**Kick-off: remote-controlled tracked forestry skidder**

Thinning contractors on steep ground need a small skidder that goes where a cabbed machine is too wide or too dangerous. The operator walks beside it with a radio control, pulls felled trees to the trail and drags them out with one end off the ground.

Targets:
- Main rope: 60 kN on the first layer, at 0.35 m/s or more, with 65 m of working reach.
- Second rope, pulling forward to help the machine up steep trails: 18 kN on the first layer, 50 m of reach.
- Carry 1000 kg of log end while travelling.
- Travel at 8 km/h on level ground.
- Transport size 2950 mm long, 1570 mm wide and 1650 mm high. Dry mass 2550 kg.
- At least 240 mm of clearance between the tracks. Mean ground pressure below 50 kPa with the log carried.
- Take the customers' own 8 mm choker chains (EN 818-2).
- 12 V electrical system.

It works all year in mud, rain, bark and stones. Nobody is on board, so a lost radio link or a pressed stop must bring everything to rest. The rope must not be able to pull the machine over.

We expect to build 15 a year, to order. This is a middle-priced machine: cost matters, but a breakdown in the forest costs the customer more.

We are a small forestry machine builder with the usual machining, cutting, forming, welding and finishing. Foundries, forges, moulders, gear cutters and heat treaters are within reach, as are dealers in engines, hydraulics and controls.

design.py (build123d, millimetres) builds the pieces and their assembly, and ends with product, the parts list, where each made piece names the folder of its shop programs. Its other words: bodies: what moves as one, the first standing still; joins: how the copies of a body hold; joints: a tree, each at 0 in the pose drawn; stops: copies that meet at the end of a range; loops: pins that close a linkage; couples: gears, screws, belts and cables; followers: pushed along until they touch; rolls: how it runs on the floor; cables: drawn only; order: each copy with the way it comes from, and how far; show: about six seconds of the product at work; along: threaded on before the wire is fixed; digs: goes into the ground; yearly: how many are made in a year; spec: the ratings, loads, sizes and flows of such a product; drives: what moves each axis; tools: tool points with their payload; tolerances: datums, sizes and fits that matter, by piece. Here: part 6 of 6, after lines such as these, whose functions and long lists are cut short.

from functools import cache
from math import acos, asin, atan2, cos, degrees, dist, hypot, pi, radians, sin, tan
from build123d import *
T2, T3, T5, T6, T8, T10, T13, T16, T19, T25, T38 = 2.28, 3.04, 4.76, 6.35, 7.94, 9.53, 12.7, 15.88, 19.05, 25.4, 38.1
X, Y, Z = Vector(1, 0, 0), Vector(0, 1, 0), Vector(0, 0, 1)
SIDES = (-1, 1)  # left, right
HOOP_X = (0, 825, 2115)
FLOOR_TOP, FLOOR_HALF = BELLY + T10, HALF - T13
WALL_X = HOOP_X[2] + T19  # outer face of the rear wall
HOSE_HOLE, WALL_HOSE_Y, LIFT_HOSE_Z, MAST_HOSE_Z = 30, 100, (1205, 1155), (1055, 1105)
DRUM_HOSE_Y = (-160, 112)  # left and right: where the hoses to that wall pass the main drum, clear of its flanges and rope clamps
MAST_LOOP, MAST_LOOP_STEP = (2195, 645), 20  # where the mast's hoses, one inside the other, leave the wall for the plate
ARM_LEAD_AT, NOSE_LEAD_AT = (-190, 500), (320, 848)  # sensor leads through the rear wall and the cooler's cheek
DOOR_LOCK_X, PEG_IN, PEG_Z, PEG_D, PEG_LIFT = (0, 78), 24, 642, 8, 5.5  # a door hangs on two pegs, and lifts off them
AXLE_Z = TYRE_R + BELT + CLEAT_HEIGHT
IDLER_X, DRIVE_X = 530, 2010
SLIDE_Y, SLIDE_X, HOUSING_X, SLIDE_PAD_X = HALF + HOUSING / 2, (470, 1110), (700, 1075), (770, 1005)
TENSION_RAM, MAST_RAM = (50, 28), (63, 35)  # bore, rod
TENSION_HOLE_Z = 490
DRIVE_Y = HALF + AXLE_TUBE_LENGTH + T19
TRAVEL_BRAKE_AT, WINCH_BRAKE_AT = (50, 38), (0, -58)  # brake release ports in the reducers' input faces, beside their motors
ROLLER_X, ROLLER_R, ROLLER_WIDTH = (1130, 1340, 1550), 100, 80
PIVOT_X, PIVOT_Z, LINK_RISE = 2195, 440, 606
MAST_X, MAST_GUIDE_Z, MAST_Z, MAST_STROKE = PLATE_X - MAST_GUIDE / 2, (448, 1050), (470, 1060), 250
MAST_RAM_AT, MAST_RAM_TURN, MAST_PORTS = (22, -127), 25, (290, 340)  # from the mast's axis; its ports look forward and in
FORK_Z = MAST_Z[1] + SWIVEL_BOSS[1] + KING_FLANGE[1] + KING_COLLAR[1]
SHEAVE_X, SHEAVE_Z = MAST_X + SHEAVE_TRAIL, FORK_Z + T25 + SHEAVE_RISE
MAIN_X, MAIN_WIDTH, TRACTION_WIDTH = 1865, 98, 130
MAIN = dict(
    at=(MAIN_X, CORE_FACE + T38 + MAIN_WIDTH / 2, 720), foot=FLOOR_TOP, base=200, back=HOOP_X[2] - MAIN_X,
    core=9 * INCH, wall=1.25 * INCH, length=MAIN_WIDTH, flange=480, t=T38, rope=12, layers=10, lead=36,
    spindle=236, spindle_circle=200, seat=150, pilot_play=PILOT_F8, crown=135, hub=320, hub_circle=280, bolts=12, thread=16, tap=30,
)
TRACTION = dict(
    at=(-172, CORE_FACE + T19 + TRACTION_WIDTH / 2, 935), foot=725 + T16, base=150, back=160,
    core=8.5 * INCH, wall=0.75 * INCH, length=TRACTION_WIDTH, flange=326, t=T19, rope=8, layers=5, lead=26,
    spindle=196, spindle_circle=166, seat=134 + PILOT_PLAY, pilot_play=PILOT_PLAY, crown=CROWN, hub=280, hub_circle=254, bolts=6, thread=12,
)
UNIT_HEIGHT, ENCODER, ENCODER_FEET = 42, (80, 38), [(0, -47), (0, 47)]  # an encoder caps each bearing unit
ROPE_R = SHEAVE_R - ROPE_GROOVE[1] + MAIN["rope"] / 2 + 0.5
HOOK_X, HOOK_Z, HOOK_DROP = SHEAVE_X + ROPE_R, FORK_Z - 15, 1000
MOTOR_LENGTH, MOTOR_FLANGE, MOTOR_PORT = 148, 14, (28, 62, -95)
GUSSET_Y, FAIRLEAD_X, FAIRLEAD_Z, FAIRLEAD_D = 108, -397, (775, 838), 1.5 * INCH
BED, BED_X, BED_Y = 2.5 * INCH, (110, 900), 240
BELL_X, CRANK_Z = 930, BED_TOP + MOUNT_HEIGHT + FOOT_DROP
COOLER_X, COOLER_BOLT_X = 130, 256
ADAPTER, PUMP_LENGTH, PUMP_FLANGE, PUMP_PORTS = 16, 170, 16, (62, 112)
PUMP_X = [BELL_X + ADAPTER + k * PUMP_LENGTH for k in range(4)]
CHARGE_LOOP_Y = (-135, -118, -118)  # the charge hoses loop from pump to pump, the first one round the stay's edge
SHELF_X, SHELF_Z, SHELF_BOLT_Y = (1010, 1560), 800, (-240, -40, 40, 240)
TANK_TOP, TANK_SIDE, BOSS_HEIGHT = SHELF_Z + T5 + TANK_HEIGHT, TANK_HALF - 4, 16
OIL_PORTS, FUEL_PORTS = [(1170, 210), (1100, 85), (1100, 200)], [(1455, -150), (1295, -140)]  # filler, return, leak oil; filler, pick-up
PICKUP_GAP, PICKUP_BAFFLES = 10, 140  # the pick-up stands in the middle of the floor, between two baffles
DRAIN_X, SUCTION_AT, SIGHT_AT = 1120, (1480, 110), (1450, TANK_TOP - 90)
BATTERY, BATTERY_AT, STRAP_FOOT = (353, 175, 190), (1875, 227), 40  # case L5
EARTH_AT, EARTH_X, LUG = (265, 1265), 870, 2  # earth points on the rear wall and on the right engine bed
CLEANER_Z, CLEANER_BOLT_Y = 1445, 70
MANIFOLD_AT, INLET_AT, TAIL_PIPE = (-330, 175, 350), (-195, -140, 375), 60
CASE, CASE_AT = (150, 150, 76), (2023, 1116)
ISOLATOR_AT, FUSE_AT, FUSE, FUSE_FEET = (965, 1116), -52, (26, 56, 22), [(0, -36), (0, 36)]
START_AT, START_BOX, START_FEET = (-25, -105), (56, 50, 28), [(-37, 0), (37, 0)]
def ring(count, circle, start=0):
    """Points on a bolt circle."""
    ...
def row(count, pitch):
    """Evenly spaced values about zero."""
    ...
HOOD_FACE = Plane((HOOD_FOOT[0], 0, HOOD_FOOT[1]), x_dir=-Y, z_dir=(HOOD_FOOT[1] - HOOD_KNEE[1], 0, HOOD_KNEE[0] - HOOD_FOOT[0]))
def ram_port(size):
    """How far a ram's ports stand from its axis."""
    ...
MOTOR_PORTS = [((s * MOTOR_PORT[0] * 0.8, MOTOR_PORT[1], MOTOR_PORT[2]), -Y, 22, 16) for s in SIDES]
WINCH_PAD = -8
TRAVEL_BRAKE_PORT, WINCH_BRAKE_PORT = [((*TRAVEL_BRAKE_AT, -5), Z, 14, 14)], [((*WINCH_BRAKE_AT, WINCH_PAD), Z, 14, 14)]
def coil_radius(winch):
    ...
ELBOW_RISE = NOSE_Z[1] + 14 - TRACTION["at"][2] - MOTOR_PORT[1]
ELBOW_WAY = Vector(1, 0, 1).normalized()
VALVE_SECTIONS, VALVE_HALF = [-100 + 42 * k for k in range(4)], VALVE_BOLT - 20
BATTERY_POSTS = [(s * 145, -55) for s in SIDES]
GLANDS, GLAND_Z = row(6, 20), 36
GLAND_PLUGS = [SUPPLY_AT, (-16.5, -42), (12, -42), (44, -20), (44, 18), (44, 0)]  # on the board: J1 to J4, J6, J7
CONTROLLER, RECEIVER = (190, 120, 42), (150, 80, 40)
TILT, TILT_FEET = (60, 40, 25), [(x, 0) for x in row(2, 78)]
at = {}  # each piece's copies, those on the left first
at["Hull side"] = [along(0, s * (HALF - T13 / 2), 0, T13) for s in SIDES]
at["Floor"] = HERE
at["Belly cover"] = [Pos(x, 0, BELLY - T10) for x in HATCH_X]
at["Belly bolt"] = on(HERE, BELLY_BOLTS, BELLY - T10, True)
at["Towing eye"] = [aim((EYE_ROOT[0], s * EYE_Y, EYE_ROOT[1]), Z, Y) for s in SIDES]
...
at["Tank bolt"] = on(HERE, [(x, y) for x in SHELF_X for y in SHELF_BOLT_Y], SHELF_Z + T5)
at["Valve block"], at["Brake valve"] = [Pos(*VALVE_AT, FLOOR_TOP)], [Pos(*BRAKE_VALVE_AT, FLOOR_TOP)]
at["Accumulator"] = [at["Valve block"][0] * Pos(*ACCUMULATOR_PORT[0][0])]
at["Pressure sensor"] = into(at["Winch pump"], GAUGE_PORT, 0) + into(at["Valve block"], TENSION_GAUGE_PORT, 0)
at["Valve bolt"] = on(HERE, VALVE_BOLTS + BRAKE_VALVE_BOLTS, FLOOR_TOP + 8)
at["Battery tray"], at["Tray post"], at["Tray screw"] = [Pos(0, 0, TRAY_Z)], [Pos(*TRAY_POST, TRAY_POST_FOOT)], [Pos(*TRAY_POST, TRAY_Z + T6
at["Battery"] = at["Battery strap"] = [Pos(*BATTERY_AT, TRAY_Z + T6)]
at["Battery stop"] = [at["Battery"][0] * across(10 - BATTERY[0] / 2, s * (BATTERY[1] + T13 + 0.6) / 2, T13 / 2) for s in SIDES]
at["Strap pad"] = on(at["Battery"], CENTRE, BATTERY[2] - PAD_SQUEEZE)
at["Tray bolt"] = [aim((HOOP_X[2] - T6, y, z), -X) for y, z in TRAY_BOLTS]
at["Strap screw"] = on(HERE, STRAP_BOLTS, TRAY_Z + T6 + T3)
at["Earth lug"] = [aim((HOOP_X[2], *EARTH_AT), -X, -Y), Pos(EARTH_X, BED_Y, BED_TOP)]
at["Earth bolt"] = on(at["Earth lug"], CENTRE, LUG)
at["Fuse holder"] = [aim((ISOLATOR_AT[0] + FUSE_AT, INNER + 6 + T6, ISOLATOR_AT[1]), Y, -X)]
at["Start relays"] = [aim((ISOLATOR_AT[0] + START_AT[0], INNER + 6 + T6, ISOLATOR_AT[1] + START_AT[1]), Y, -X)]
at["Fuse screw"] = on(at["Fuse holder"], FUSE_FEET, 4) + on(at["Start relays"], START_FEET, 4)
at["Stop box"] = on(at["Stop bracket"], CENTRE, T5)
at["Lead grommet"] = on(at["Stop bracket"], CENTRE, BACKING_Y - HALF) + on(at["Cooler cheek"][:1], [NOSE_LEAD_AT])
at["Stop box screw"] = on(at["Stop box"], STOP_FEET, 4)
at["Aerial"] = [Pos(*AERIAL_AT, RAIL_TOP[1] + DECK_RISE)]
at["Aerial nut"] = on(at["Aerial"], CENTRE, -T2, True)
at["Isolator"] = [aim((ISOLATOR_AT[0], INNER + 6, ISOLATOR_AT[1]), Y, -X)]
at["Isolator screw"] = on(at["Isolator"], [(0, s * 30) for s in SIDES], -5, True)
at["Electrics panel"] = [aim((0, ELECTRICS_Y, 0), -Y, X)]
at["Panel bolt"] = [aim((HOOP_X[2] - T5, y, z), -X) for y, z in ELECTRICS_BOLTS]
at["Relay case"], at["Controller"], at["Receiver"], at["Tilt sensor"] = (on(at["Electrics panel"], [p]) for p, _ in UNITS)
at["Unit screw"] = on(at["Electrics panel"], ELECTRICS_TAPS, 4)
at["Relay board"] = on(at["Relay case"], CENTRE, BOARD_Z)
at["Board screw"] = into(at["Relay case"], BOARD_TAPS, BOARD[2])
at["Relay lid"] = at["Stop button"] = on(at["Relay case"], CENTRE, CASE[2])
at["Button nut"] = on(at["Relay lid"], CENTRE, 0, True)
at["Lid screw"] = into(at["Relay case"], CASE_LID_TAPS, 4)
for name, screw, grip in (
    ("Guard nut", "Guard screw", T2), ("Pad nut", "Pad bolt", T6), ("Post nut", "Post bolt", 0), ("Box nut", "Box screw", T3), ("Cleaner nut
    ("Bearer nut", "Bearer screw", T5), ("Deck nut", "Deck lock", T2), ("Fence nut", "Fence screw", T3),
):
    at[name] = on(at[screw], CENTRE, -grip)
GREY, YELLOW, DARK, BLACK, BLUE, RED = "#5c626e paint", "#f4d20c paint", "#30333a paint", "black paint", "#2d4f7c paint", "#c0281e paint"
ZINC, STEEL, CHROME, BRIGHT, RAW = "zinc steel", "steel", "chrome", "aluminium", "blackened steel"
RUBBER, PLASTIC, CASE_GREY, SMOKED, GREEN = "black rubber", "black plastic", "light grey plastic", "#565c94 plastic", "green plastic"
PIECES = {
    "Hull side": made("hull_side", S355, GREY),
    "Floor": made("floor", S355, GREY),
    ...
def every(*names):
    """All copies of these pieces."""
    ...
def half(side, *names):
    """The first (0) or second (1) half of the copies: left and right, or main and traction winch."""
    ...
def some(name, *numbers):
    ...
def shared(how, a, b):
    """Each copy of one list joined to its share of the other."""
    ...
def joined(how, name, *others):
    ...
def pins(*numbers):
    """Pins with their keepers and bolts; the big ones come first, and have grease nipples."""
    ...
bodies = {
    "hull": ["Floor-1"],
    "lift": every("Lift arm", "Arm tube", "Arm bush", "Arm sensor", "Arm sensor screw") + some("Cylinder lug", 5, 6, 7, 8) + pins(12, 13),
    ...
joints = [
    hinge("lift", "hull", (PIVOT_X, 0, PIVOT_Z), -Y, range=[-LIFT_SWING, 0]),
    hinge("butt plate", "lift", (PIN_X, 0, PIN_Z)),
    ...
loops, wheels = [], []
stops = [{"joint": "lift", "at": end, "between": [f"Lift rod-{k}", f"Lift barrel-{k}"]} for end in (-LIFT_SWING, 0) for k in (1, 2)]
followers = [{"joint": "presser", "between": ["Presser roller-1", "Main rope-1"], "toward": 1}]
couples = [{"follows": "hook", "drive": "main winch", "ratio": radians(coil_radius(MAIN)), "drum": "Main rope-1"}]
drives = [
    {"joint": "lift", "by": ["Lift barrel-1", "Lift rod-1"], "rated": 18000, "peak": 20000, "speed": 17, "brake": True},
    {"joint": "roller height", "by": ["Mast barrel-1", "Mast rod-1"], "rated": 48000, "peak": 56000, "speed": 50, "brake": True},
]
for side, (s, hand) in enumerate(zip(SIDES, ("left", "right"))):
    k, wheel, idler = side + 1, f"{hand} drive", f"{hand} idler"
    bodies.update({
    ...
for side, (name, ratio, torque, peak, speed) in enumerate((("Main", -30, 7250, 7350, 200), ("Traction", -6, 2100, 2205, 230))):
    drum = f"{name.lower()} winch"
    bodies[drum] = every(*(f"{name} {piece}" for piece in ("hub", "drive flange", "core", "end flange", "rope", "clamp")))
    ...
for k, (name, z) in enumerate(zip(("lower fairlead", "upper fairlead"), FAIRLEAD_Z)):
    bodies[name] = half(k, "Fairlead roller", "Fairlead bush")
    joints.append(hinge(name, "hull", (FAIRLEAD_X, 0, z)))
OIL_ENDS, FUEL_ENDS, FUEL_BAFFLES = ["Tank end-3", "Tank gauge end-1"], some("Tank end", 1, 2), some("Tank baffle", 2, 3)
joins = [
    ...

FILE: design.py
    *joined("press", "Drum stub", "Bearing insert"), *joined("press", "Spindle dowel", "Main drive cheek"),
    *joined("glue", "Battery strap", "Strap pad"),
    ["Port plug-1", "Front door-2", "snap"], *joined("snap", "Hose grommet", "Hull side"), *joined("snap", "Rear wall", "Wall grommet", "Sensor grommet"),
    *shared("snap", every("Cheek grommet"), ["Cooler cheek-1"]), *shared("snap", every("Lead grommet"), ["Front stop backing-1", "Rear stop backing-1", "Cooler cheek-1"]),
    *shared("crimp", every("Guard nut"), every("Middle post", "Rear post")),
    *shared("crimp", every("Pad nut"), half(0, "Middle post", "Rear post") + half(1, "Middle post", "Rear post")),
    *shared("crimp", every("Box nut"), some("Rear rail", 1, 3)), *shared("crimp", every("Bearer nut"), 2 * every("Deck bearer")),
    *(join for nut, host in (("Post", "Middle post"), ("Cleaner", "Cleaner beam"), ("Deck", "Deck bearer"), ("Fence", "Rear deck"))
      for join in joined("crimp", f"{nut} nut", host)),
    *(join for name in WINCHES for join in joined("linked", f"{name} rope", f"{name} core")),
]


# ---------------------------------------------------------------- order of assembly
def put(copies, way=None, travel=60, path=None):
    return {"put": copies, **({"path": path} if path else {"from": way, "travel": travel} if way is not None else {})}


def group(name, *steps):
    return {"group": name, "steps": list(steps)}


def sides(*names, travel=60, inward=False):
    """Copies that come in from the left and from the right."""
    return [put(half(side, *names), Y * (-s if inward else s), travel) for side, s in enumerate(SIDES)]

def pinned(k, inward=66, onward=()):
    """A pin goes in from the inside, and its keeper and bolt from the outside."""
    body, washer, bolt, *nipple = pins(k)
    way = Plane(at["Pin keeper"][k - 1]).z_dir
    first = put([body], path=[-way * inward, *onward]) if onward else put([body], -way, inward)
    return [first, put([washer], way, 20), put([bolt], way, 32), *(put([copy], -way, 12) for copy in nipple)]


def pad_steps(name, way_out):
    """Each wear pad goes in with its shim through the mouth of the outer tube, and is pressed into its seat."""
    steps = []
    for k, place in enumerate(at[f"{name} pad"], 1):
        inward, label = Plane(place).z_dir, f"{name.lower()} pad {k}"
        steps += [group(label, put([f"{name} pad-{k}"]), put([f"{name} shim-{k}"], -inward, 15)), put([f"@{label}"], path=[inward * 12, way_out(place.position)])]
    return steps


def winch_steps(name, side, *dowelling):
    """The drum is welded, milled and bolted to its stub and its reducer aside, and dropped between its cheeks.

    The clamps are tightened on the rope from the side, each as it stands above the bearing cheek.
    """
    def piece(*words):
        return every(*(f"{name} {word}" for word in words))

    drum_bolt, cheek_bolt = MOUNT_BOLTS[name]
    return [
        group(
            f"{name} drum", put(piece("end flange")), put(piece("core"), Y), put(piece("drive flange"), Y),
            put(half(side, "Drum stub") + piece("clamp"), -Y), put(half(side, "Stub bolt", "Clamp bolt"), -Y, 40),
            put(piece("spindle", "sun", "hub"), Y, 160), put(every(drum_bolt), Y, 38),
        ),
        put([f"@{name} drum"], path=[-Y * 9, Z * 1200]),
        put(every(cheek_bolt), Y, 38), *dowelling,
        put(half(side, "Bearing housing", "Bearing insert"), -Y, 55), put(half(side, "Housing bolt"), -Y, 32),
        put(half(side, "Drum magnet"), -Y, 20), put(half(side, "Drum encoder"), -Y, 25), put(half(side, "Encoder screw"), -Y, 12),
        put(piece("motor", "shaft"), Y, 200), put(some("Motor screw", 5 + 2 * side, 6 + 2 * side), Y, 32),
        {"put": piece("rope"), "in_place": "wound"},
    ]


def running_gear(side, s):
    out, k = Y * s, side + 1
    cones, cups = half(side, "Bearing cone"), half(side, "Bearing cup")
    return [
        group(
            f"travel drive {k}", put(half(side, "Travel spindle", "Travel sun", "Travel hub")), put(half(side, "Travel motor", "Travel shaft"), -out),
            put(some("Motor screw", 2 * k - 1, 2 * k), -out, 32),
        ),
        put([f"@travel drive {k}"], out, 200), put(half(side, "Spindle bolt"), out, 220),
        group(
            f"idler slide {k}", put(half(side, "Idler slide")), put(half(side, "Stub axle"), out, 100), put(half(side, "Slide lid"), -X), put(half(side, "Slide foot"), X),
            put(half(side, "Tension barrel", "Tension rod"), X, 30),
        ),
        put([f"@idler slide {k}"], -X, 900), put([f"Ram bolt-{k}"], X, 50),
        group(f"idler hub {k}", put(half(side, "Idler hub")), put([cones[0], cups[0]], -out), put(half(side, "Hub seal"), -out), put([cones[1], cups[1]], out)),
        put([f"@idler hub {k}"], out, 130), *(put(half(side, name), out) for name in ("Hub shim", "Hub keeper", "Hub bolt", "Hub cap")),
    ]


def by_way(names, places):
    """Copies sorted by the way that their local z points."""
    ways = {}
    for name, place in zip(names, places):
        ways.setdefault(tuple(round(v, 4) + 0 for v in Plane(place).z_dir), []).append(name)
    return [(Vector(way), copies) for way, copies in ways.items()]


def track_steps(side, s):
    """The track is bolted up round its two wheels and goes on with them; the rollers follow."""
    out, k = Y * s, side + 1
    horns, bolts = (by_way(half(side, name), at["Cleat bolt"]) for name in ("Guide horn", "Cleat bolt"))
    rollers = list(zip(half(side, "Track roller"), half(side, "Roller sleeve"), ROLLER_X))
    return [
        group(
            f"track {k}", put([f"Belt-{k}"]), *(put([f"Tyre-{n}", f"Rim-{n}"], out, 260) for n in (k, k + 2)), put(half(side, "Cleat"), out, 310),
            *(put(names, -way, 20) for way, names in horns), *(put(names, way, 60) for way, names in bolts),
        ),
        put([f"@track {k}"], out, 320), *(put(every("Wheel bolt")[6 * n - 6:6 * n], out, 150) for n in (k, k + 2)),
        *(put([wheel, sleeve], path=[X * (960 - x), Z * 57, out * 260]) for wheel, sleeve, x in reversed(rollers)),
        put(half(side, "Roller bolt"), out, 240), put(half(side, "Roller nut"), path=[-out * 300, X * 1700]),
    ]


def door_steps(n, name):
    out = Y * SIDES[n // 2]
    plug = [put(["Port plug-1"], out, 20)] if name == "Front door-2" else []
    return [
        group(f"door {n + 1}", put([name]), put(every("Handle")[2 * n:2 * n + 2], out), put(every("Handle screw")[4 * n:4 * n + 4], -out, 18), *plug),
        put([f"@door {n + 1}"], path=[Z * PEG_LIFT, out * 60]), put(every("Door screw")[4 * n:4 * n + 4] + [f"Door lock-{n + 1}"], out, 20),
    ]


def tank_steps(name, side, floor, walls, bosses, fittings, more=()):
    """Each tank is welded, tried for leaks and fitted out on its own."""
    return [
        group(
            name.lower(), put([floor]), put(walls, Z), put([f"{name}-1"], Z, 420), put(some("Tank boss", *bosses) + half(side, "Tank ring"), Z),
            put(some("Tank boss", 6 + side), -Z), *more, put(half(side, "Drain cock"), -Z), put(half(side, "Filler cap") + every(*fittings), Z, 430),
            put(half(side, "Tank gasket"), Z), put(half(side, "Tank cover"), Z), put(half(side, "Clean-out bolt"), Z, 20),
        ),
        put([f"@{name.lower()}"], Z, 700),
    ]


order = [
    # the hull is welded, then painted
    put(["Floor-1"]), put(every("Towing eye"), -X, 70), put(every("Engine bed", "Main drive cheek", "Main bearing cheek", "Bulkhead"), Z),
    put(every("Bed cap"), Z, 80), put(every("Bed plate"), Z), put(every("Cooler sill", "Cooler cheek"), Z, 150),
    put(["Stay shelf-1"], -X), put(every("Tray post", "Axle stringer"), Z, 150), *sides("Hull side"),
    put(["Rear wall-1"], X), put(every("Tank bearer"), Z, 100), put(every("Front post", "Middle post", "Rear post"), Z, 120),
    put(["Cross tube-1"], -X), put(["Cross tube-2", "Cleaner beam-1"], X), put(["Front wall-1"], -X), put(every("Front ledge", "Nose lug"), -X), put(["Ledge strip-1"], -X),
    put(every("Hoop bar"), Z), put(every("Hoop cap"), Z), put(["Isolator bracket-1"], X),
    *sides("Front rail", "Rear rail"), put(every("Front backing", "Rear backing"), Y),
    put(every("Front stop backing", "Rear stop backing"), -Y, 40), put(every("Stop bracket"), Y),
    *sides("Front door head", "Rear door head", "Door tab", "Hood side", "Side guard"), put(every("Hood ledge"), Z), put(every("Hood batten"), HOOD_FACE.z_dir),
    put(every("Pivot rib") + some("Cylinder lug", 1, 2, 3, 4), X),
    *sides("Slide housing", "Ram anchor", "Axle tube"), *sides("Outrigger", "Axle flange"), *sides("Track beam"),
    put(every("Beam cap")[::2], -X), put(every("Beam cap")[1::2], X), put(every("Roller hanger"), -Z, 80),
    # rivet nuts and grommets
    put(every("Guard nut"), X, 20), *sides("Pad nut", "Post nut", travel=25), put(every("Box nut"), Z, 25), put(every("Cleaner nut"), -X, 20),
    *sides("Hose grommet", travel=25, inward=True), put(every("Wall grommet", "Sensor grommet"), -X, 30), put([*every("Cheek grommet"), "Lead grommet-3"], X, 15),
    put(some("Lead grommet", 1, 2), -Y, 15), *sides("Door peg", "Rail screw", travel=20),
    *pad_steps("Slide", lambda pad: X * (140 if pad.X > SLIDE_PAD_X[0] + 1 else -140)),
    # running gear
    *running_gear(0, -1), *running_gear(1, 1),
    # engine, pumps and tanks
    put(every("Engine mount", "Stay mount"), Z, 20), put(["Earth lug-2"], path=[Z * 300, -X * 200, Y * 300]), put(["Earth bolt-2"], path=[Z * 300, -X * 200, Y * 300]),
    group(
        "engine", put(["Engine-1"]), put(["Fan-1"], -X), put(every("Fan screw"), -X, 20), put(["Coupling-1"], X), put(every("Coupling bolt"), X, 25),
        put(["Pump adapter-1"], X), put(every("Bell bolt"), X, 35),
    ),
    put(["@engine"], path=[Z * 130, -X * 135, Z * 1300]), *(put([bolt], Z, 28) for bolt in every("Mount bolt")),
    put(["Cooler-1"], path=[Z * 2, -X * 20, Z * 1300]), put(every("Cooler bolt"), Z, 1300), put(["Cooler shield-1"], Z, 1000), put(every("Shield screw"), X, 12),
    put(["Silencer-1"], path=[Z * 20, Y * 60, Z * 700]), put(every("Silencer bolt"), Z, 26),
    put(every("Valve block", "Brake valve"), Z, 1200), put(["Accumulator-1"], Z, 200), put(every("Valve bolt"), Z, 20), put(["Pressure sensor-2"], Y, 20),
    *(step for k, (pump, back) in enumerate(zip(every("Travel pump", "Winch pump"), (170, 50, 50))) for step in (
        put([pump], path=[X * back, Z * 1000]),
        *(put([f"Pump bolt-{2 * k + n}"], path=[X * 32, Y * s * 45, X * (1270 - PUMP_X[k]), Z * 1000]) for n, s in ((1, 1), (2, -1))),
    )),
    group("gear pump", put(["Gear pump-1"]), put(["Pump stay-1"], -Z, 100)), put(["@gear pump"], path=[X * 200, Z * 1000]),
    put(every("Gear pump bolt"), path=[X * 42, Z * 120, -X * 30, Z * 900]), put(every("Stay bolt"), path=[Z * 150, -X * 30, Z * 900]),
    put(["Suction elbow-1"], path=[Y * 35, Z * 150, -X * 30, Z * 900]), put(["Pressure sensor-1"], Z, 20),
    put(every("Presser base", "Presser arm", "Presser roller"), path=[Y * 10, Z * 1200]), put(["Presser bolt-1"], -Y, 45),
    *winch_steps("Main", 0, put(every("Spindle dowel"), Y, 45)),  # the dowels are driven in before the bolts are tightened
    *tank_steps(
        "Oil tank", 0, "Oil tank floor-1", [*OIL_ENDS, "Tank baffle-1"], (1, 2, 3), ("Oil filter", "Leak oil union"),
        [put(["Tank boss-8"], Y), put(["Suction boss-1"], -Z), put(["Sight glass-1"], Y), put(["Strainer-1"], -Z, 200)],
    ),
    *tank_steps("Fuel tank", 1, "Tank floor-1", FUEL_ENDS + FUEL_BAFFLES, (4, 5), ["Fuel sender"]), put(every("Tank bolt"), Z, 28),
    put(["Air cleaner-1"], -X, 150), put(every("Cleaner bolt"), path=[-X * 250, Z * 400]),
    # electrics
    put(["Isolator-1"], path=[-Y * 0.1, -Y * 34]), put(every("Isolator screw"), -Y, 15),
    put(every("Fuse holder", "Start relays", "Stop box"), Y), put(every("Fuse screw", "Stop box screw"), Y, 30),
    group("lid", put(["Relay lid-1"]), put(["Stop button-1"], -Y, 35), put(["Button nut-1"], Y, 35)),
    group(
        "electrics", put(["Electrics panel-1"]), put(every("Relay case", "Controller", "Receiver", "Tilt sensor"), -Y), put(every("Unit screw"), -Y, 110),
        put(["Relay board-1"], -Y, 80), put(every("Board screw"), -Y, 10), put(["@lid"], -Y), put(every("Lid screw"), -Y, 15),
    ),
    put(["@electrics"], path=[-X * 30, Y * 30, Z * 700]), put(every("Panel bolt"), -X, 18),
    put(["Earth lug-1"], -X), put(["Earth bolt-1"], -X, 15),
    group("battery tray", put(["Battery tray-1"]), put(every("Battery stop"), Z)),
    put(["@battery tray"], path=[-X * 10, Y * 300]), put(every("Tray bolt"), -X, 25), put(["Tray screw-1"], Z, 28),
    put(["Battery-1"], path=[Z * 15, Y * 300]), group("strap", put(["Battery strap-1"]), put(["Strap pad-1"], -Z, 200)),
    put(["@strap"], path=[Z * 2, Y * 200]), put(every("Strap screw"), Z, 12),
    # butt plate
    group(
        "arms", put(["Arm tube-1"]), *sides("Lift arm"), put(some("Cylinder lug", 5, 6, 7, 8), Z), *sides("Arm bush"),
        put(["Arm sensor-1"], -Plane(ARMS).x_dir), put(every("Arm sensor screw"), -Plane(ARMS).x_dir, 12),
    ),
    put(["@arms"], X, 120), *pinned(1), *pinned(2),
    *(step for k in (1, 2) for step in (
        group(f"link {k}", put([f"Link rod-{k}"]), put([f"Rod end-{2 * k - 1}"], -Plane(ARMS).x_dir, 45), put([f"Rod end-{2 * k}"], Plane(ARMS).x_dir, 45)),
        put([f"@link {k}"], X, 120), *pinned(5 + k),
    )),
    *(step for k in (1, 2) for step in (put([f"Lift barrel-{k}", f"Lift rod-{k}"], path=[X * 50, Plane(ARMS).x_dir * 200]), *pinned(9 + k), *pinned(11 + k))),
    group(
        "plate", put(["Butt plate-1"]), put(every("Blade", "Plate beam"), X), put(every("Plate beam cap", "Rack gusset"), X), put(["Chain rack-1"], X),
        group("guide", put(["Mast guide-1"]), put(["Guide shoe-1"], -Z), put(every("Guide collar"), -X, 160)), put(["@guide"], -X),
        put(every("Plate rib", "Roller guard", "Ram seat"), -X), *pad_steps("Mast", lambda pad: Z * (MAST_GUIDE_Z[1] + 40 - pad.Z)),
    ),
    put(["@plate"], X, 150), *pinned(3, onward=[-X * 72, -Z * 700]), *pinned(4),
    *pinned(8, 100, [Z * 400]), *pinned(9, 100, [Z * 400]), *sides("Rib bolt", travel=32),
    group(
        "fork", put(["Fork base-1"]), put(["King pin-1"], -Z), put(every("Fork cheek"), Z), *sides("Fork web"), put(["Fork roof-1"], Z),
        *(put(half(side, "Throat roller", "Throat sleeve"), -X, 100) for side in (0, 1)), put(every("Throat bolt"), Z, 245),
    ),
    group("sheave", put(["Sheave-1"]), put(every("Sheave bearing", "Sheave race"), Y)),
    group("rope guard", put(["Guard roller-1"]), put(["Guard sleeve-1"], Y)),
    group(
        "mast", put(["Mast-1"]), put(["Mast head-1"], Z), put(["Swivel boss-1"], Z), put(["King sleeve-1"], -Z, 640), put(["King bush-1"], Z), put(["Grease nipple-6"], Y, 12),
        put(["@fork"], Z, 150), put(["King keeper-1"], -Z, 620), put(["King bolt-1"], -Z, 620), put(["@sheave"], X, 170), *pinned(5),
        put(["@rope guard"], Z), put(["Rope guard bolt-1"], -Y, 85), put(["Rope guard nut-1"], Y, 20), put(every("Mast barrel", "Pilot pipe", "Mast rod"), -Z, 25),
    ),
    put(["@mast"], Z, 600), put(["Mast bolt-1"], -Z, 65), put(["Hook-1"], X),
    # nose box
    put(every("Front panel", "Grille"), -X), put(every("Panel screw"), -X, 15),
    group(
        "nose box", put(["Nose floor-1"]), put(every("Traction drive cheek", "Traction bearing cheek", "Nose wall"), Z), *sides("Nose side"), put(["Nose frame-1"], -X),
        put(["Fairlead sill-1"], -X), put(every("Fairlead gusset"), -X), put(["Fairlead roof-1"], -X, 80), *winch_steps("Traction", 1),
        *(put(half(side, "Side roller", "Side sleeve"), -X, 90) for side in (0, 1)), put(every("Side roller bolt"), Z, 135),
        *(step for k in (1, 2) for step in (
            group(
                f"fairlead {k}", put([f"Fairlead roller-{k}"]), put([f"Fairlead bush-{2 * k - 1}"], -Y), put([f"Fairlead bush-{2 * k}"], Y),
                put([f"Fairlead axle-{k}"], Y, 220),
            ),
            put([f"@fairlead {k}"], -X),
        )),
        *sides("Fairlead bolt", travel=28), put(every("Nose cheek", "Nose pane"), -X, 90), put(every("Pane washer"), -X), put(every("Cheek screw", "Pane screw"), -X, 15),
        put(every("Hose elbow", "Drain elbow"), Z, 180), put(["Nose cover-1"], Z, 460), *sides("Cover screw", travel=15),
    ),
    put(["@nose box"], -X, 100), put(every("Nose shim")[::2], -Z), put(every("Nose shim")[1::2], Z), *sides("Nose bolt", travel=32),
    # tracks and covers
    put(every("Belly cover"), -Z), put(every("Belly bolt"), -Z, 20),
    *(step for k in (1, 2) for step in (
        group(
            f"bearer {k}", put([f"Deck bearer-{k}"]), put(some("Deck nut", 2 * k - 1, 2 * k), Z, 20),
            put(some("Bearer nut", 2 * k - 1, 2 * k), -Y, 20), put(some("Bearer nut", 2 * k + 3, 2 * k + 4), Y, 20),
        ),
        put([f"@bearer {k}"], Z, 100),
    )),

    *sides("Bearer screw", travel=30), group("rear deck", put(["Rear deck-1"]), put(every("Fence nut"), Y, 12), put(["Aerial-1"], Z, 20), put(["Aerial nut-1"], -Z, 20)),
    put(["Front deck-1"], Z, 400), put(["@rear deck"], Z, 400), put(every("Deck lock"), Z, 20),
    put(every("Guard"), Z, 300), put(every("Guard screw"), X, 18), put(["Hood-1"], Z), put(half(0, "Hood screw"), Z, 15), put(half(1, "Hood screw"), HOOD_FACE.z_dir, 15),
    group("tool box", put(["Box floor-1"]), put(every("Box end"), Z), *sides("Box side"), put(["Box bar-1"], Z)),
    put(["@tool box"], -Y, 750), put(every("Box screw"), Z, 18), put(["Box lid-1"], path=[Z * 35, -X * 20, Z * 200]), put(every("Lid lock"), Z, 20),
    put(["Lid catch-1"], -X, 30), put(every("Catch screw"), -X, 12), put(["Deck fence-1"], Y), put(every("Fence screw"), Y, 14),
    *(step for n, name in enumerate(("Front door-1", "Rear door-1", "Front door-2", "Rear door-2")) for step in door_steps(n, name)),
    *sides("Post pad"), *sides("Pad bolt", "Post bolt", travel=28),
    *track_steps(0, -1), *track_steps(1, 1),
]

def way_points(d, *corners, body="hull"):
    """Points and directions along straight runs whose corners are rounded to four diameters."""
    corners = [Vector(p) for p in corners]
    legs = [b - a for a, b in zip(corners, corners[1:])]
    room = [leg.length * (0.98 if k in (0, len(legs) - 1) else 0.49) for k, leg in enumerate(legs)]
    points = [[body, corners[0], legs[0].normalized()]]
    for k, corner in enumerate(corners[1:-1]):
        a, b = legs[k].normalized(), legs[k + 1].normalized()
        cut = min(4 * d * (b - a).length / (b + a).length, room[k], room[k + 1])
        points += [[body, corner - a * cut, a], [body, corner + b * cut, b]]
    return points + [[body, corners[-1], legs[-1].normalized()]]


def line(d, *corners, then=(), finish=RUBBER):
    return {"d": d, "finish": finish, "through": way_points(d, *corners) + list(then)}


def spot(name, *local, copy=0):
    """A point of a piece, as it stands in the machine."""
    return (at[name][copy] * Pos(*local)).position


def valve_port(section, s, ahead=0):
    return spot("Valve block", VALVE_SECTIONS[section] - ahead, 18 * s, 155)


def riser(port, z):
    """Straight up or down from a port."""
    return [port, (port.X, port.Y, z)]


def to_motor(side, lane, x, z):
    """Along the hull side, and out to the rear face of a wheel motor; x and z are from its axis."""
    s, x, z = SIDES[side], DRIVE_X + x, AXLE_Z + z
    return [(x, s * lane, z), (x, s * (DRIVE_Y - 5 - MOTOR_LENGTH), z)]


def to_brake(side, lane):
    """Along the hull side, and out beside the wheel motor to the brake port of its reducer."""
    port = spot("Travel spindle", *TRAVEL_BRAKE_PORT[0][0], copy=side)
    y, over = SIDES[side] * lane, port.Z + 18
    return [(1760, y, AXLE_Z - 28), (1890, y, over), (port.X, y, over), (port.X, SIDES[side] * FLOOR_HALF, port.Z), port]


def case_port(pump, along, s=1):
    return Vector(PUMP_X[pump] + along, 52 * s, CRANK_Z + 40)


def travel_hose(side, k):
    """Closed loop from a travel pump along the floor, through the bulkheads' windows, to its wheel motor."""
    port, z, inner = spot("Travel pump", 25 * SIDES[k], -80, PUMP_PORTS[0], copy=side), 352 + 32 * side, abs(k - side)
    s, lane, through = SIDES[side], 270 - 35 * inner, 205 - 30 * inner
    floor = [(1380 + 15 * inner, port.Y, z), (1520 + 15 * inner, s * through, z), (1660 + 15 * inner, s * through, z), (1800 + 15 * inner, s * lane, AXLE_Z + 10)]
    return line(25, *riser(port, z), *floor, *to_motor(side, lane, 40 * inner - 20, 10))


def winch_hose(k):
    port, end = spot("Winch pump", 66, -42, PUMP_PORTS[1 - k]), spot("Main motor", *MOTOR_PORTS[k][0])
    y, low, x, high = 175, 700 + 35 * k, 1690 - 40 * k, 900 + 35 * k
    return line(25, port, (port.X, y, port.Z), (port.X, y, low), (x, y, low), (x, y, high), (end.X, end.Y, high), end)


def traction_hose(k):
    """Up behind the middle hoop, and forward well above the silencer."""
    port, y, low, high, x = valve_port(0, SIDES[k]), 200 + 28 * k, 765 - 30 * k, 1280 - 30 * k, 905
    end = at["Hose elbow"][k].position + Z * ELBOW_RISE + ELBOW_WAY * 42
    return line(19, *riser(port, low), (port.X, y, low), (x, y, low), (x, y, high), (-10, y, high), end + ELBOW_WAY * 30, end)


def to_rear_wall(port, lane, y, z):
    """Up beside the drum, and through the rear wall; each lane runs under and behind the one before."""
    low, x, beside = 767 - 15 * lane, 1630 + 15 * lane, DRUM_HOSE_Y[y > 0]
    return [*riser(port, low), *[(1440, port.Y, low)] * (y < 0), (1550, beside, low), (x, beside, low), (x, y, z), (WALL_X + 20, y, z)]


def lift_hose(side, k):
    """One port of the lift section feeds the piston sides of both cylinders, the other their rod sides."""
    s, port = SIDES[side], valve_port(1, SIDES[k], 18 * side - 9)
    end = spot("Lift barrel", -60, 0, 105 + 40 * k, copy=side) - Y * s * 24
    way = to_rear_wall(port, 2 - 2 * side + k, s * WALL_HOSE_Y, LIFT_HOSE_Z[k])
    return line(14, *way, then=[[f"{('left', 'right')[side]} barrel", end, Y * s]])


def mast_hose(k):
    """It runs down the wall and hangs in a loop, which is long enough for the plate's whole swing."""
    out = -X.rotate(Axis.Z, -MAST_RAM_TURN)
    end = spot("Mast barrel", 0, 0, MAST_PORTS[k]) + out * ram_port(MAST_RAM)
    y, step = -WALL_HOSE_Y, MAST_LOOP_STEP * k
    x, low = (u + step for u in MAST_LOOP)
    way = to_rear_wall(valve_port(2, SIDES[k]), 5 - k, y, MAST_HOSE_Z[k])[:-1]
    loop = [(x, y, MAST_HOSE_Z[k]), (x, y - step, low), (x + 58, y - step, low)]
    return line(14, *way, *loop, then=[["butt plate", end + out * (15 + 30 * k), -out], ["butt plate", end, -out]])


def tension_hose(side):
    """Both rams are fed from one port of the tension section, with the accumulator, each through its own check valve."""
    port, end = valve_port(3, 1, 6 - 12 * side), spot("Tension barrel", 0, ram_port(TENSION_RAM), 40, copy=side)
    left = [*riser(port, 620), (end.X, -295, 620), (end.X, -295, TENSION_HOLE_Z)]
    right = [*riser(port, 545), (port.X, -148, 545), (port.X, -148, 440), (port.X, 295, 440), (end.X, 295, TENSION_HOLE_Z)]
    return line(9, *(left, right)[side], (end.X, end.Y, TENSION_HOLE_Z), end)


def travel_drain(side):
    """Leak oil from a wheel motor to the case of its pump."""
    s = SIDES[side]
    port, y = case_port(side, 130, s), s * (138 + 10 * side)
    corners = [(1760, s * 200, AXLE_Z + 42), (1650, y, 485), (port.X, y, 485), (port.X, y, port.Z), port]
    return line(12, *to_motor(side, 300, 0, 42)[::-1], *corners)


def brake_port(y, z):
    """Out of the rear face of the brake valve."""
    return [spot("Brake valve", 55, y, z), spot("Brake valve", 130, y, z)]


def gland(k):
    """From its plug on the relay board out through gland k."""
    inside = [(GLANDS[k], -60, GLAND_Z)] if k != 4 else [(GLANDS[k], 0, GLAND_Z + 8), (GLANDS[k], -60, GLAND_Z)]
    return [spot("Relay board", *GLAND_PLUGS[k], 10), *(spot("Relay case", *p) for p in (*inside, (GLANDS[k], -135 - 12 * k, GLAND_Z)))]


def socket(k):
    """Out of the controller's plug, in rows of thirteen."""
    tier, k = divmod(k, 13)
    start = spot("Controller", -CONTROLLER[0] / 2 - 18, 7.5 * k - 45, 22 + 9 * tier)
    return [start, start - X * (25 + 7 * k + 12 * tier)]


def control_line(k, z, *corners, d=6):
    start, out = socket(k)
    return line(d, start, *riser(out, z), *corners)


def pump_line(k):
    solenoid, y, x = Vector(PUMP_X[k] + 80, -82, CRANK_Z + 90), -135 + 10 * k, 1420
    return control_line(5 - k, 778, (1560, y, 778), (x, y, 778), (x, y, solenoid.Z), (solenoid.X, y, solenoid.Z), solenoid)


def stop_lead(k, *corners):
    end = spot("Stop box", 0, 0, -14, copy=k)
    return line(7, *gland(4 + k), *corners, (end.X, 280, end.Z), end)


def encoder_lead(k):
    """Into the socket of a drum's encoder."""
    return [spot("Drum encoder", ENCODER[0] / 2 + out, 0, ENCODER[1] - 11, copy=k) for out in (50, 14)]


def nose_lead():
    """Forward along the left side, and through the cooler's cheek to the traction drum's encoder."""
    y, z = NOSE_LEAD_AT
    return control_line(14, z, (1600, -292, z), (700, -292, z), (400, -y, z), (150, -y, z), (50, -240, z), *encoder_lead(1), d=5)


def arm_lead():
    """It crosses the axis of the arms' pivot, so that it bends with them but is not stretched."""
    (y, z), end = ARM_LEAD_AT, spot("Arm sensor", TILT[0] / 2, 0, 17)
    start, out = socket(15)
    return line(5, start, *riser(out, z + 30), (1800, y, z), (WALL_X + 25, y, z), (PIVOT_X, y, PIVOT_Z), then=[["lift", end - Y * 25, Y], ["lift", end, Y]])


def gear_port(k):
    return spot("Gear pump", -46, -34, (46, 104)[k])


def charge_line(start, end, y):
    return line(12, start, (start.X, y, start.Z), (end.X, y, end.Z), end)


def over_sheave(angle):
    a = radians(angle)
    return ["swivel", (SHEAVE_X + ROPE_R * cos(a), 0, SHEAVE_Z + ROPE_R * sin(a)), (sin(a), 0, -cos(a))]


CHARGE_PORTS = [Vector(x + u, -66, CRANK_Z - 42) for x in PUMP_X[2::-1] for u in PUMP_PORTS[::-1]]
CHARGE_TAP = spot("Travel pump", 66, -42, PUMP_PORTS[0], copy=1)
BRAKE_PORT, MOTOR_DRAIN = spot("Main spindle", *WINCH_BRAKE_AT, WINCH_PAD), spot("Main motor", 0, -50, MOTOR_PORT[2])
TRACTION_BRAKE = [spot("Traction spindle", 0, y, z) for y, z in ((-50, -135), (-120, -135), (-120, -55), (WINCH_BRAKE_AT[1], -55), (WINCH_BRAKE_AT[1], WINCH_PAD))]
# The main rope leaves the top of its drum, and crosses the swivel's axis between the throat rollers.
DRUM_AXIS, LEAVE_R = Vector(MAIN_X, 0, MAIN["at"][2]), coil_radius(MAIN) + MAIN["rope"] / 2
SPAN = Vector(SHEAVE_X, 0, SHEAVE_Z) - DRUM_AXIS
ROPE_SLOPE = atan2(SPAN.Z, SPAN.X) - asin((LEAVE_R - ROPE_R) / SPAN.length)
ROPE_WAY = Vector(cos(ROPE_SLOPE), 0, sin(ROPE_SLOPE))
MAIN_LEAVE = DRUM_AXIS + ROPE_WAY.cross(Y) * LEAVE_R
THROAT = MAIN_LEAVE + ROPE_WAY * ((MAST_X - MAIN_LEAVE.X) / ROPE_WAY.X)

OVER_SHEAVE = [["swivel", THROAT, ROPE_WAY], *(over_sheave(a) for a in (90 + degrees(ROPE_SLOPE), 90, 60, 30, 0)), ["swivel", (HOOK_X, 0, FORK_Z), -Z]]
TRACTION_LEAVE = Vector(TRACTION["at"][0], 0, TRACTION["at"][2]) - Z * (coil_radius(TRACTION) + 4)
ROPE_EYE, EYE_R = Vector(FAIRLEAD_X + 10, 0, sum(FAIRLEAD_Z) / 2), 32
PLUS, MINUS = (spot("Battery", x, y, BATTERY[2] + 16) for x, y in BATTERY_POSTS)
STUDS = [spot("Isolator", x, 0, -35) for x in (-11, 11)]
STARTER, GLOW_RAIL = spot("Engine", -220, 165, 85), spot("Engine", -135, 85, 345)
FUSE_ENDS = [spot("Fuse holder", 0, s * FUSE[1] / 2, 15) for s in (1, -1)]
START_LEADS = [spot("Start relays", x, -START_BOX[1] / 2, 16) for x in row(4, 12)]
EARTHS = [spot("Earth lug", 37, 0, 7.5, copy=k) for k in (0, 1)]
RED_WIRE = "red rubber"

# Oil: each piston pump and its motor make a closed loop. The gear pump draws 73 l/min from the tank's floor, through a 150 um strainer and a
#   hose of 38 bore. Its first section charges the three loops and feeds the brake valve at 25 bar; its second feeds the valve block at 180 bar
#   (traction winch, lift, roller, tension), which returns through the cooler and the 10 um filter. Leak oil goes from the motors to the pumps'
#   cases, which the through drives join, and by a hose of 19 bore straight into the tank. Unions, hose clips and the quick
#   couplings in the nose box's three hoses are left out
# Brakes: all are spring-applied. The brake valve lifts those of the tracks and that of the main winch apart, so that the tracks stay braked while
#   the winch pulls, and the winch holds the log while the tracks drive. The traction winch's is lifted by its motor's own brake valve.
#   Each of the four release hoses ends in the M14 port of its reducer.
# Tension: the valve block's last section keeps the accumulator and both rams at 90 bar. If a hose fails, each ram's check valve keeps its track
#   taut, and the controller, which reads the line's pressure, stops the drive below 70 bar.
# Supply: one 12 V rail from the 90 Ah battery and the engine's 60 A alternator, through the isolator; the hull and the engine are the return.
#   starter, 250 A: battery, isolator, 50 mm2 cable; the alternator charges by its terminal
#   start and glow relays, 30 A and 50 A: from the isolator to the starter's solenoid and to the glow plugs; the controller works their coils
#   relay board J1, 12 A: 2 x 4 mm2 through gland 1, from the 20 A fuse beside the isolator and from the engine bed's earth bolt
#   J2, controller's logic (fuse 3 A), its output stage (fuse 15 A, behind both stop relays), and the watch line: gland 2
#   J3, the engine's fuel solenoid, 1.5 A, behind both stop relays: gland 3
#   J4, the receiver's supply, 0.3 A, and its two stop contacts: gland 4
#   J5, the stop button on the case; J6 and J7, those on the right rails: glands 5 and 6
# Stop: two channels, each through one contact of every button and of the receiver, hold one relay each. The controller reads the link between the
#   relays before each start, and refuses to start if a contact has welded. When a relay drops, the pumps centre and every brake closes.
# Controller: PWM outputs of 1.5 A to the two solenoids of each pump (left drive, right drive, main winch), one cable a pump;
#   the valve block's solenoids, one multicore cable; the brake valve's two; the start and glow relays;
#   throttle, speed, oil pressure and coolant sensors, one engine cable; fuel level; a speed pickup in each wheel motor;
#   the pressure sensors of the main winch and of the tensioners; CAN to the receiver and on to the hull's tilt sensor, to the tilt sensor on the
#   arms, and to the encoder of each drum. The receiver's aerial stands outside, on the rear deck.
# Overturning: on level ground, with plate and roller raised, the rope lifts the nose from 11 kN astern and a track from 13 kN to the side; with the
#   blade down, from 30 kN astern and 17 kN to the side. So the tilt cut-out has no threshold of pull: it is armed whenever a winch winds in, in every
#   pose. The controller notes the hull's attitude while the rope is slack; at 3 degrees of pitch or roll from that, it stops the winch and pays out
#   until the hull is down again. The machine balances at more than 40 degrees. Beyond 30 degrees nose-up, 20 nose-down or 25 of roll, or if the hull rears faster
#   than 15 degrees a second, the tracks stop too. The two tilt sensors give the plate's height: until the blade is on the ground the main winch is
#   held to 10 kN, worked out from its pressure and its rope's layer. If a sensor is silent, the winches only pay out.
# Rope's end: each drum's encoder stops paying out with five turns left.
cables = [
    *(hose(side, k) for hose in (travel_hose, lift_hose) for side in (0, 1) for k in (0, 1)),
    *(hose(k) for hose in (winch_hose, traction_hose, mast_hose, tension_hose, travel_drain) for k in (0, 1)),
    # brake valve: supply, drain, left and right track, main winch
    line(9, CHARGE_TAP, (CHARGE_TAP.X, 170, CHARGE_TAP.Z), spot("Brake valve", -40, -80, 45), spot("Brake valve", -40, -35, 45)),
    line(9, spot("Brake valve", 25, -35, 45), spot("Brake valve", 25, -80, 45), (1300, 170, CRANK_Z + 40), case_port(2, 40) + Y * 60, case_port(2, 40)),
    line(9, *brake_port(-15, 22), (1480, 120, 328), (1480, -170, 328), (1560, -235, 345), (1640, -235, 345), *to_brake(0, 310)),
    line(9, *brake_port(10, 22), (1560, 235, 345), (1640, 235, 345), *to_brake(1, 310)),
    line(9, *brake_port(0, 50), (1540, 180, 490), (1700, 180, 490), (MAIN_X, BRAKE_PORT.Y + 50, 560), BRAKE_PORT + Y * 45 - Z * 4, BRAKE_PORT),
    line(9, *TRACTION_BRAKE),  # from the traction motor's brake valve to its reducer
    # leak oil
    line(12, *riser(MOTOR_DRAIN, 610), (1700, 190, 610), case_port(2, 138) + Y * 138, case_port(2, 138)),
    line(
        9, *(spot("Drain elbow", 0, 0, ELBOW_RISE) + ELBOW_WAY * up for up in (42, 70)), (-10, 190, 1220), (880, 175, 1220), (880, 175, 800), (940, 195, 700),
        (976, 170, CRANK_Z + 40), case_port(0, 30) + Y * 30, case_port(0, 30),
    ),
    line(28, case_port(0, 60), case_port(0, 60) + Y * 95, (945, 140, 770), (945, 140, 1258), spot("Leak oil union", -14, -5, 27)),
    # suction, charge, pressure, and return through the cooler
    {"d": 50, "finish": RUBBER, "through": [["hull", spot("Strainer", 0, 0, 50), -Z], ["hull", spot("Suction elbow", 0, 55, SUCTION_AT[1] - 46), -Z]]},
    *(charge_line(start, end, y) for start, end, y in zip([gear_port(0), *CHARGE_PORTS[1::2]], CHARGE_PORTS[::2], CHARGE_LOOP_Y)),
    line(16, gear_port(1), gear_port(1) - Y * 194, spot("Valve block", 270, 0, 75), spot("Valve block", VALVE_HALF, 0, 75)),
    line(19, spot("Valve block", -VALVE_HALF, 10, 55), (1020, -230, FLOOR_TOP + 55), (900, -320, 470), (105, -320, 470), (105, -320, 610), (105, -230, 610)),
    line(19, (105, -230, 900), (105, -320, 900), (400, -320, 900), (700, -280, 900), (925, -280, 900), (925, -280, 1285), (925, 85, 1285), spot("Oil filter", -45, 0, 54)),
    # coolant, air and fuel
    line(32, spot("Engine", -558, 0, 345), (BELL_X - 558, 0, 1020), (COOLER_X + 93, 0, 1020)),
    {"d": 32, "finish": RUBBER, "through": [["hull", (COOLER_X + 93, -125, 497), X], ["hull", spot("Engine", -592, -120, -48), X]]},
    {"d": 50, "finish": RUBBER, "through": [["hull", (HOOP_X[1] - 88, -120, CLEANER_Z - 105), -Z], ["hull", spot("Engine", *INLET_AT), -Z]]},
    *(line(10, spot("Fuel sender", -25, u, 24), (955, u - 140, 1255), (955, u - 160, 830), (760, u - 160, 696), spot("Engine", -290, u - 160, 125)) for u in row(2, 24)),
    # ropes
    {"d": MAIN["rope"], "finish": STEEL, "through": [["hull", MAIN_LEAVE, ROPE_WAY], *OVER_SHEAVE, ["hook", spot("Hook", 0, 0, 0), -Z]]},
    line(TRACTION["rope"], TRACTION_LEAVE, ROPE_EYE + X * 70, ROPE_EYE + X * EYE_R, finish=STEEL),
    {"d": 10, "finish": YELLOW, "through": [["hull", ROPE_EYE + Vector(x, y, 0), (-y, x, 0)] for x, y in [*ring(6, 2 * EYE_R), (EYE_R, 0)]]},  # its sleeved eye
    # battery circuit
    line(12, *riser(PLUS, 1250), (1600, 290, 1210), (1030, 290, 1210), (STUDS[0].X, 215, 1210), (STUDS[0].X, 215, STUDS[0].Z), STUDS[0], finish=RED_WIRE),
    line(12, STUDS[1], STUDS[1] - Y * 60, (STUDS[1].X, 265, 900), (880, 275, 800), (640, 265, STARTER.Z), (640, STARTER.Y, STARTER.Z), STARTER, finish=RED_WIRE),
    line(7, spot("Engine", -440, 165, 150), (570, 165, CRANK_Z + 150), (640, STARTER.Y, STARTER.Z + 16), STARTER + Z * 16, finish=RED_WIRE),
    line(12, *riser(MINUS, EARTHS[0].Z), (EARTHS[0].X, MINUS.Y, EARTHS[0].Z), EARTHS[0]),
    line(12, spot("Engine", -50, 178, 0), spot("Engine", -50, BED_Y, 0), (970, BED_Y, CRANK_Z - 40), (970, BED_Y, EARTHS[1].Z), EARTHS[1]),
    # start and glow relays: feed, starter's solenoid, glow plugs
    line(7, STUDS[1] - Z * 12, STUDS[1] + Vector(0, -25, -12), (970, 285, 935), *riser(START_LEADS[1], 935)[::-1], finish=RED_WIRE),
    line(5, *riser(START_LEADS[2], 900), (860, 250, 830), (680, 235, STARTER.Z - 14), (680, STARTER.Y + 12, STARTER.Z - 14), STARTER + Vector(0, 12, -14), finish=RED_WIRE),
    line(7, *riser(START_LEADS[3], 950), (890, 260, 950), (830, 130, 960), *riser(GLOW_RAIL, 960)[::-1], finish=RED_WIRE),
    # fuse and relay board; the supply's two cores part below the fuse
    line(5, STUDS[1] + Z * 12, STUDS[1] + Vector(0, -25, 12), (STUDS[1].X, 250, 1195), *riser(FUSE_ENDS[0], 1195)[::-1], finish=RED_WIRE),
    line(10, *gland(0), (1880, -305, 981), (1565, -305, 981), (1565, 320, 1052), (990, 325, 1052)),
    line(5, (990, 325, 1052), *riser(FUSE_ENDS[1], 1052)[::-1], finish=RED_WIRE),
    line(5, (990, 325, 1052), (1020, 325, 1030), (1020, 295, 980), (945, 295, 850), (945, 280, 440), spot("Earth lug", 0, 10, LUG, copy=1)),
    line(7, *gland(1), (1697, -251, 969), socket(0)[0] - X * 25, socket(0)[0]),
    line(6, *gland(2), (1660, -315, 957), (1610, -292, 830), (940, -292, 830), (760, -250, 830), (780, -155, CRANK_Z + 190), spot("Engine", -220, -155, 190)),
    line(7, *gland(3), (GLANDS[3] + CASE_AT[0], -310, 945), (1936, -310, 945), (1936, -275, 1152), spot("Receiver", 50, -72, 22), spot("Receiver", 50, -48, 22)),
    *(line(2, spot("Stop button", u, 0, -28), *(spot("Relay board", u, y, z) for y, z in ((0, 24), (44, 24), (44, 9))), finish=RED_WIRE) for u in row(4, 2.5)),
    stop_lead(0, (2053, -325, 933), (1575, -325, 933), (1575, -300, 1330), (1575, 300, 1330), (1000, 280, 1330), (910, 244, 1288), (160, 244, 1288)),
    stop_lead(1, (2073, -175, 921), (2073, -175, 1330), (2045, 230, 1330)),
    # controller: speed pickups, pumps, valves, sensors, engine, start relays, fuel level, receiver
    control_line(1, 700, (1720, -245, 430), (1840, -320, AXLE_Z + 60), *to_motor(0, 320, -28, 42)),
    control_line(2, 640, (1612, -150, 560), (1612, 150, 560), (1720, 245, 430), (1840, 320, AXLE_Z + 60), (1950, 320, AXLE_Z + 30), *to_motor(1, 320, -28, 42)),
    *(pump_line(k) for k in range(3)),
    control_line(6, 680, (1560, -315, 670), *riser(spot("Valve block", VALVE_SECTIONS[3], -60, 151), 670)[::-1]),
    control_line(7, 660, (1612, -110, 660), (1612, 200, 660), (1540, 262, 640), *riser(spot("Brake valve", 25, 12, 125), 640)[::-1]),
    control_line(8, 790, (1620, -140, 790), (1600, 0, 780), *riser(spot("Pressure sensor", 0, 0, 52), 780)[::-1], d=5),
    control_line(9, 865, (1590, -292, 865), (900, -292, 865), (560, -260, 865), (560, -250, CRANK_Z + 160), spot("Engine", -370, -190, 160), d=8),
    control_line(10, 900, (1560, 300, 900), (1000, 315, 900), *riser(START_LEADS[0], 900)[::-1], d=5),
    control_line(11, 1310, *riser(spot("Fuel sender", 0, 0, 40), 1310)[::-1], d=5),
    # controller: the drums' encoders, the arms' sensor, the tensioners' pressure
    control_line(13, 800, (1980, -246, 800), (1980, encoder_lead(0)[0].Y, MAIN["at"][2]), *encoder_lead(0)[1:], d=5),
    nose_lead(),
    arm_lead(),
    control_line(16, 580, (1560, -130, 580), *(spot("Pressure sensor", 0, 0, 90, copy=1) + Z * up for up in (180, 0)), spot("Pressure sensor", 0, 0, 52, copy=1), d=5),
    line(5, *socket(12), (1615, -275, 1165), (1845, -275, 1160), spot("Receiver", 45, -66, 22), spot("Receiver", 45, -48, 22)),
    line(5, spot("Receiver", RECEIVER[0] / 2, 25, 15), spot("Tilt sensor", -TILT[0] / 2, 0, 15)),
    line(5, *riser(spot("Receiver", -50, RECEIVER[1] / 2 + 15, 22), 1335), *riser(spot("Aerial", 0, 0, -18), 1335)[::-1]),
]

# Both legs of the rope at its full pull of 60 kN: one to the drum, 31 degrees below level, and one to a log close behind, 45 degrees below
ROPE_LOAD = {"on": "Sheave-1", "newtons": 74000, "way": (-0.12, 0, -0.99)}
FLOWS = [
    {"of": "hydraulic oil", "bar": 0.3, "in": (*OIL_PORTS[1], TANK_TOP - 345), "out": spot("Strainer", 0, 0, 45), "bore": 16},
    {"of": "diesel", "bar": 0.3, "in": (*FUEL_PORTS[0], TANK_TOP - 35), "out": (*FUEL_PORTS[1], SHELF_Z + T5 + PICKUP_GAP / 2), "bore": 8},
]

SEAT_WALL = (MAIN["seat"] / 2, 0, T16 / 2)
TOLERANCES = {"Main drive cheek": {"datums": [(0, MAIN["seat"] / 2 + 10, T16), SEAT_WALL], "features": [{"at": SEAT_WALL, "size": "H8"}]}}

product = {
    "name": "Radio-controlled tracked forestry skidder",
    "yearly": 15,
    "pieces": PIECES,
    "bodies": bodies,
    "joins": joins,
    "joints": joints,
    "stops": stops,
    "loops": loops,
    "couples": couples,
    "followers": followers,
    "drives": drives,
    "tools": [{"on": "Sheave-1", "at": (HOOK_X, 0, SHEAVE_Z), "payload_kg": 1000}],
    "rolls": {"along": [-1, 0, 0], "wheels": wheels},
    "digs": ["Blade-1", "Butt plate-1", "Guide shoe-1", "Mast guide-1", "Mast-1", "Plate beam-1", *every("Plate rib")],  # the mast, shut in its guide
    "tolerances": TOLERANCES,
    "cables": cables,
    "order": order,
    "show": [
        {"move": {"roll": 700}, "seconds": 1.5},
        {"move": {"lift": -58, "roller height": MAST_STROKE}, "seconds": 1.5},
        {"move": {"main winch": 220, "sheave": 600, "swivel": 10, "traction winch": 300}, "seconds": 1.5},
        {"move": {"main winch": 0, "sheave": 0, "swivel": 0, "traction winch": 0}, "seconds": 1.5},
        {"move": {"lift": 0, "roller height": 0}, "seconds": 1.5},
        {"move": {"roll": 1400}, "seconds": 1.5},
    ],
    "spec": {"size": [2950, 1570, 1650], "grams": 2550000, "volts": 12, "loads": [ROPE_LOAD], "flows": FLOWS},
}
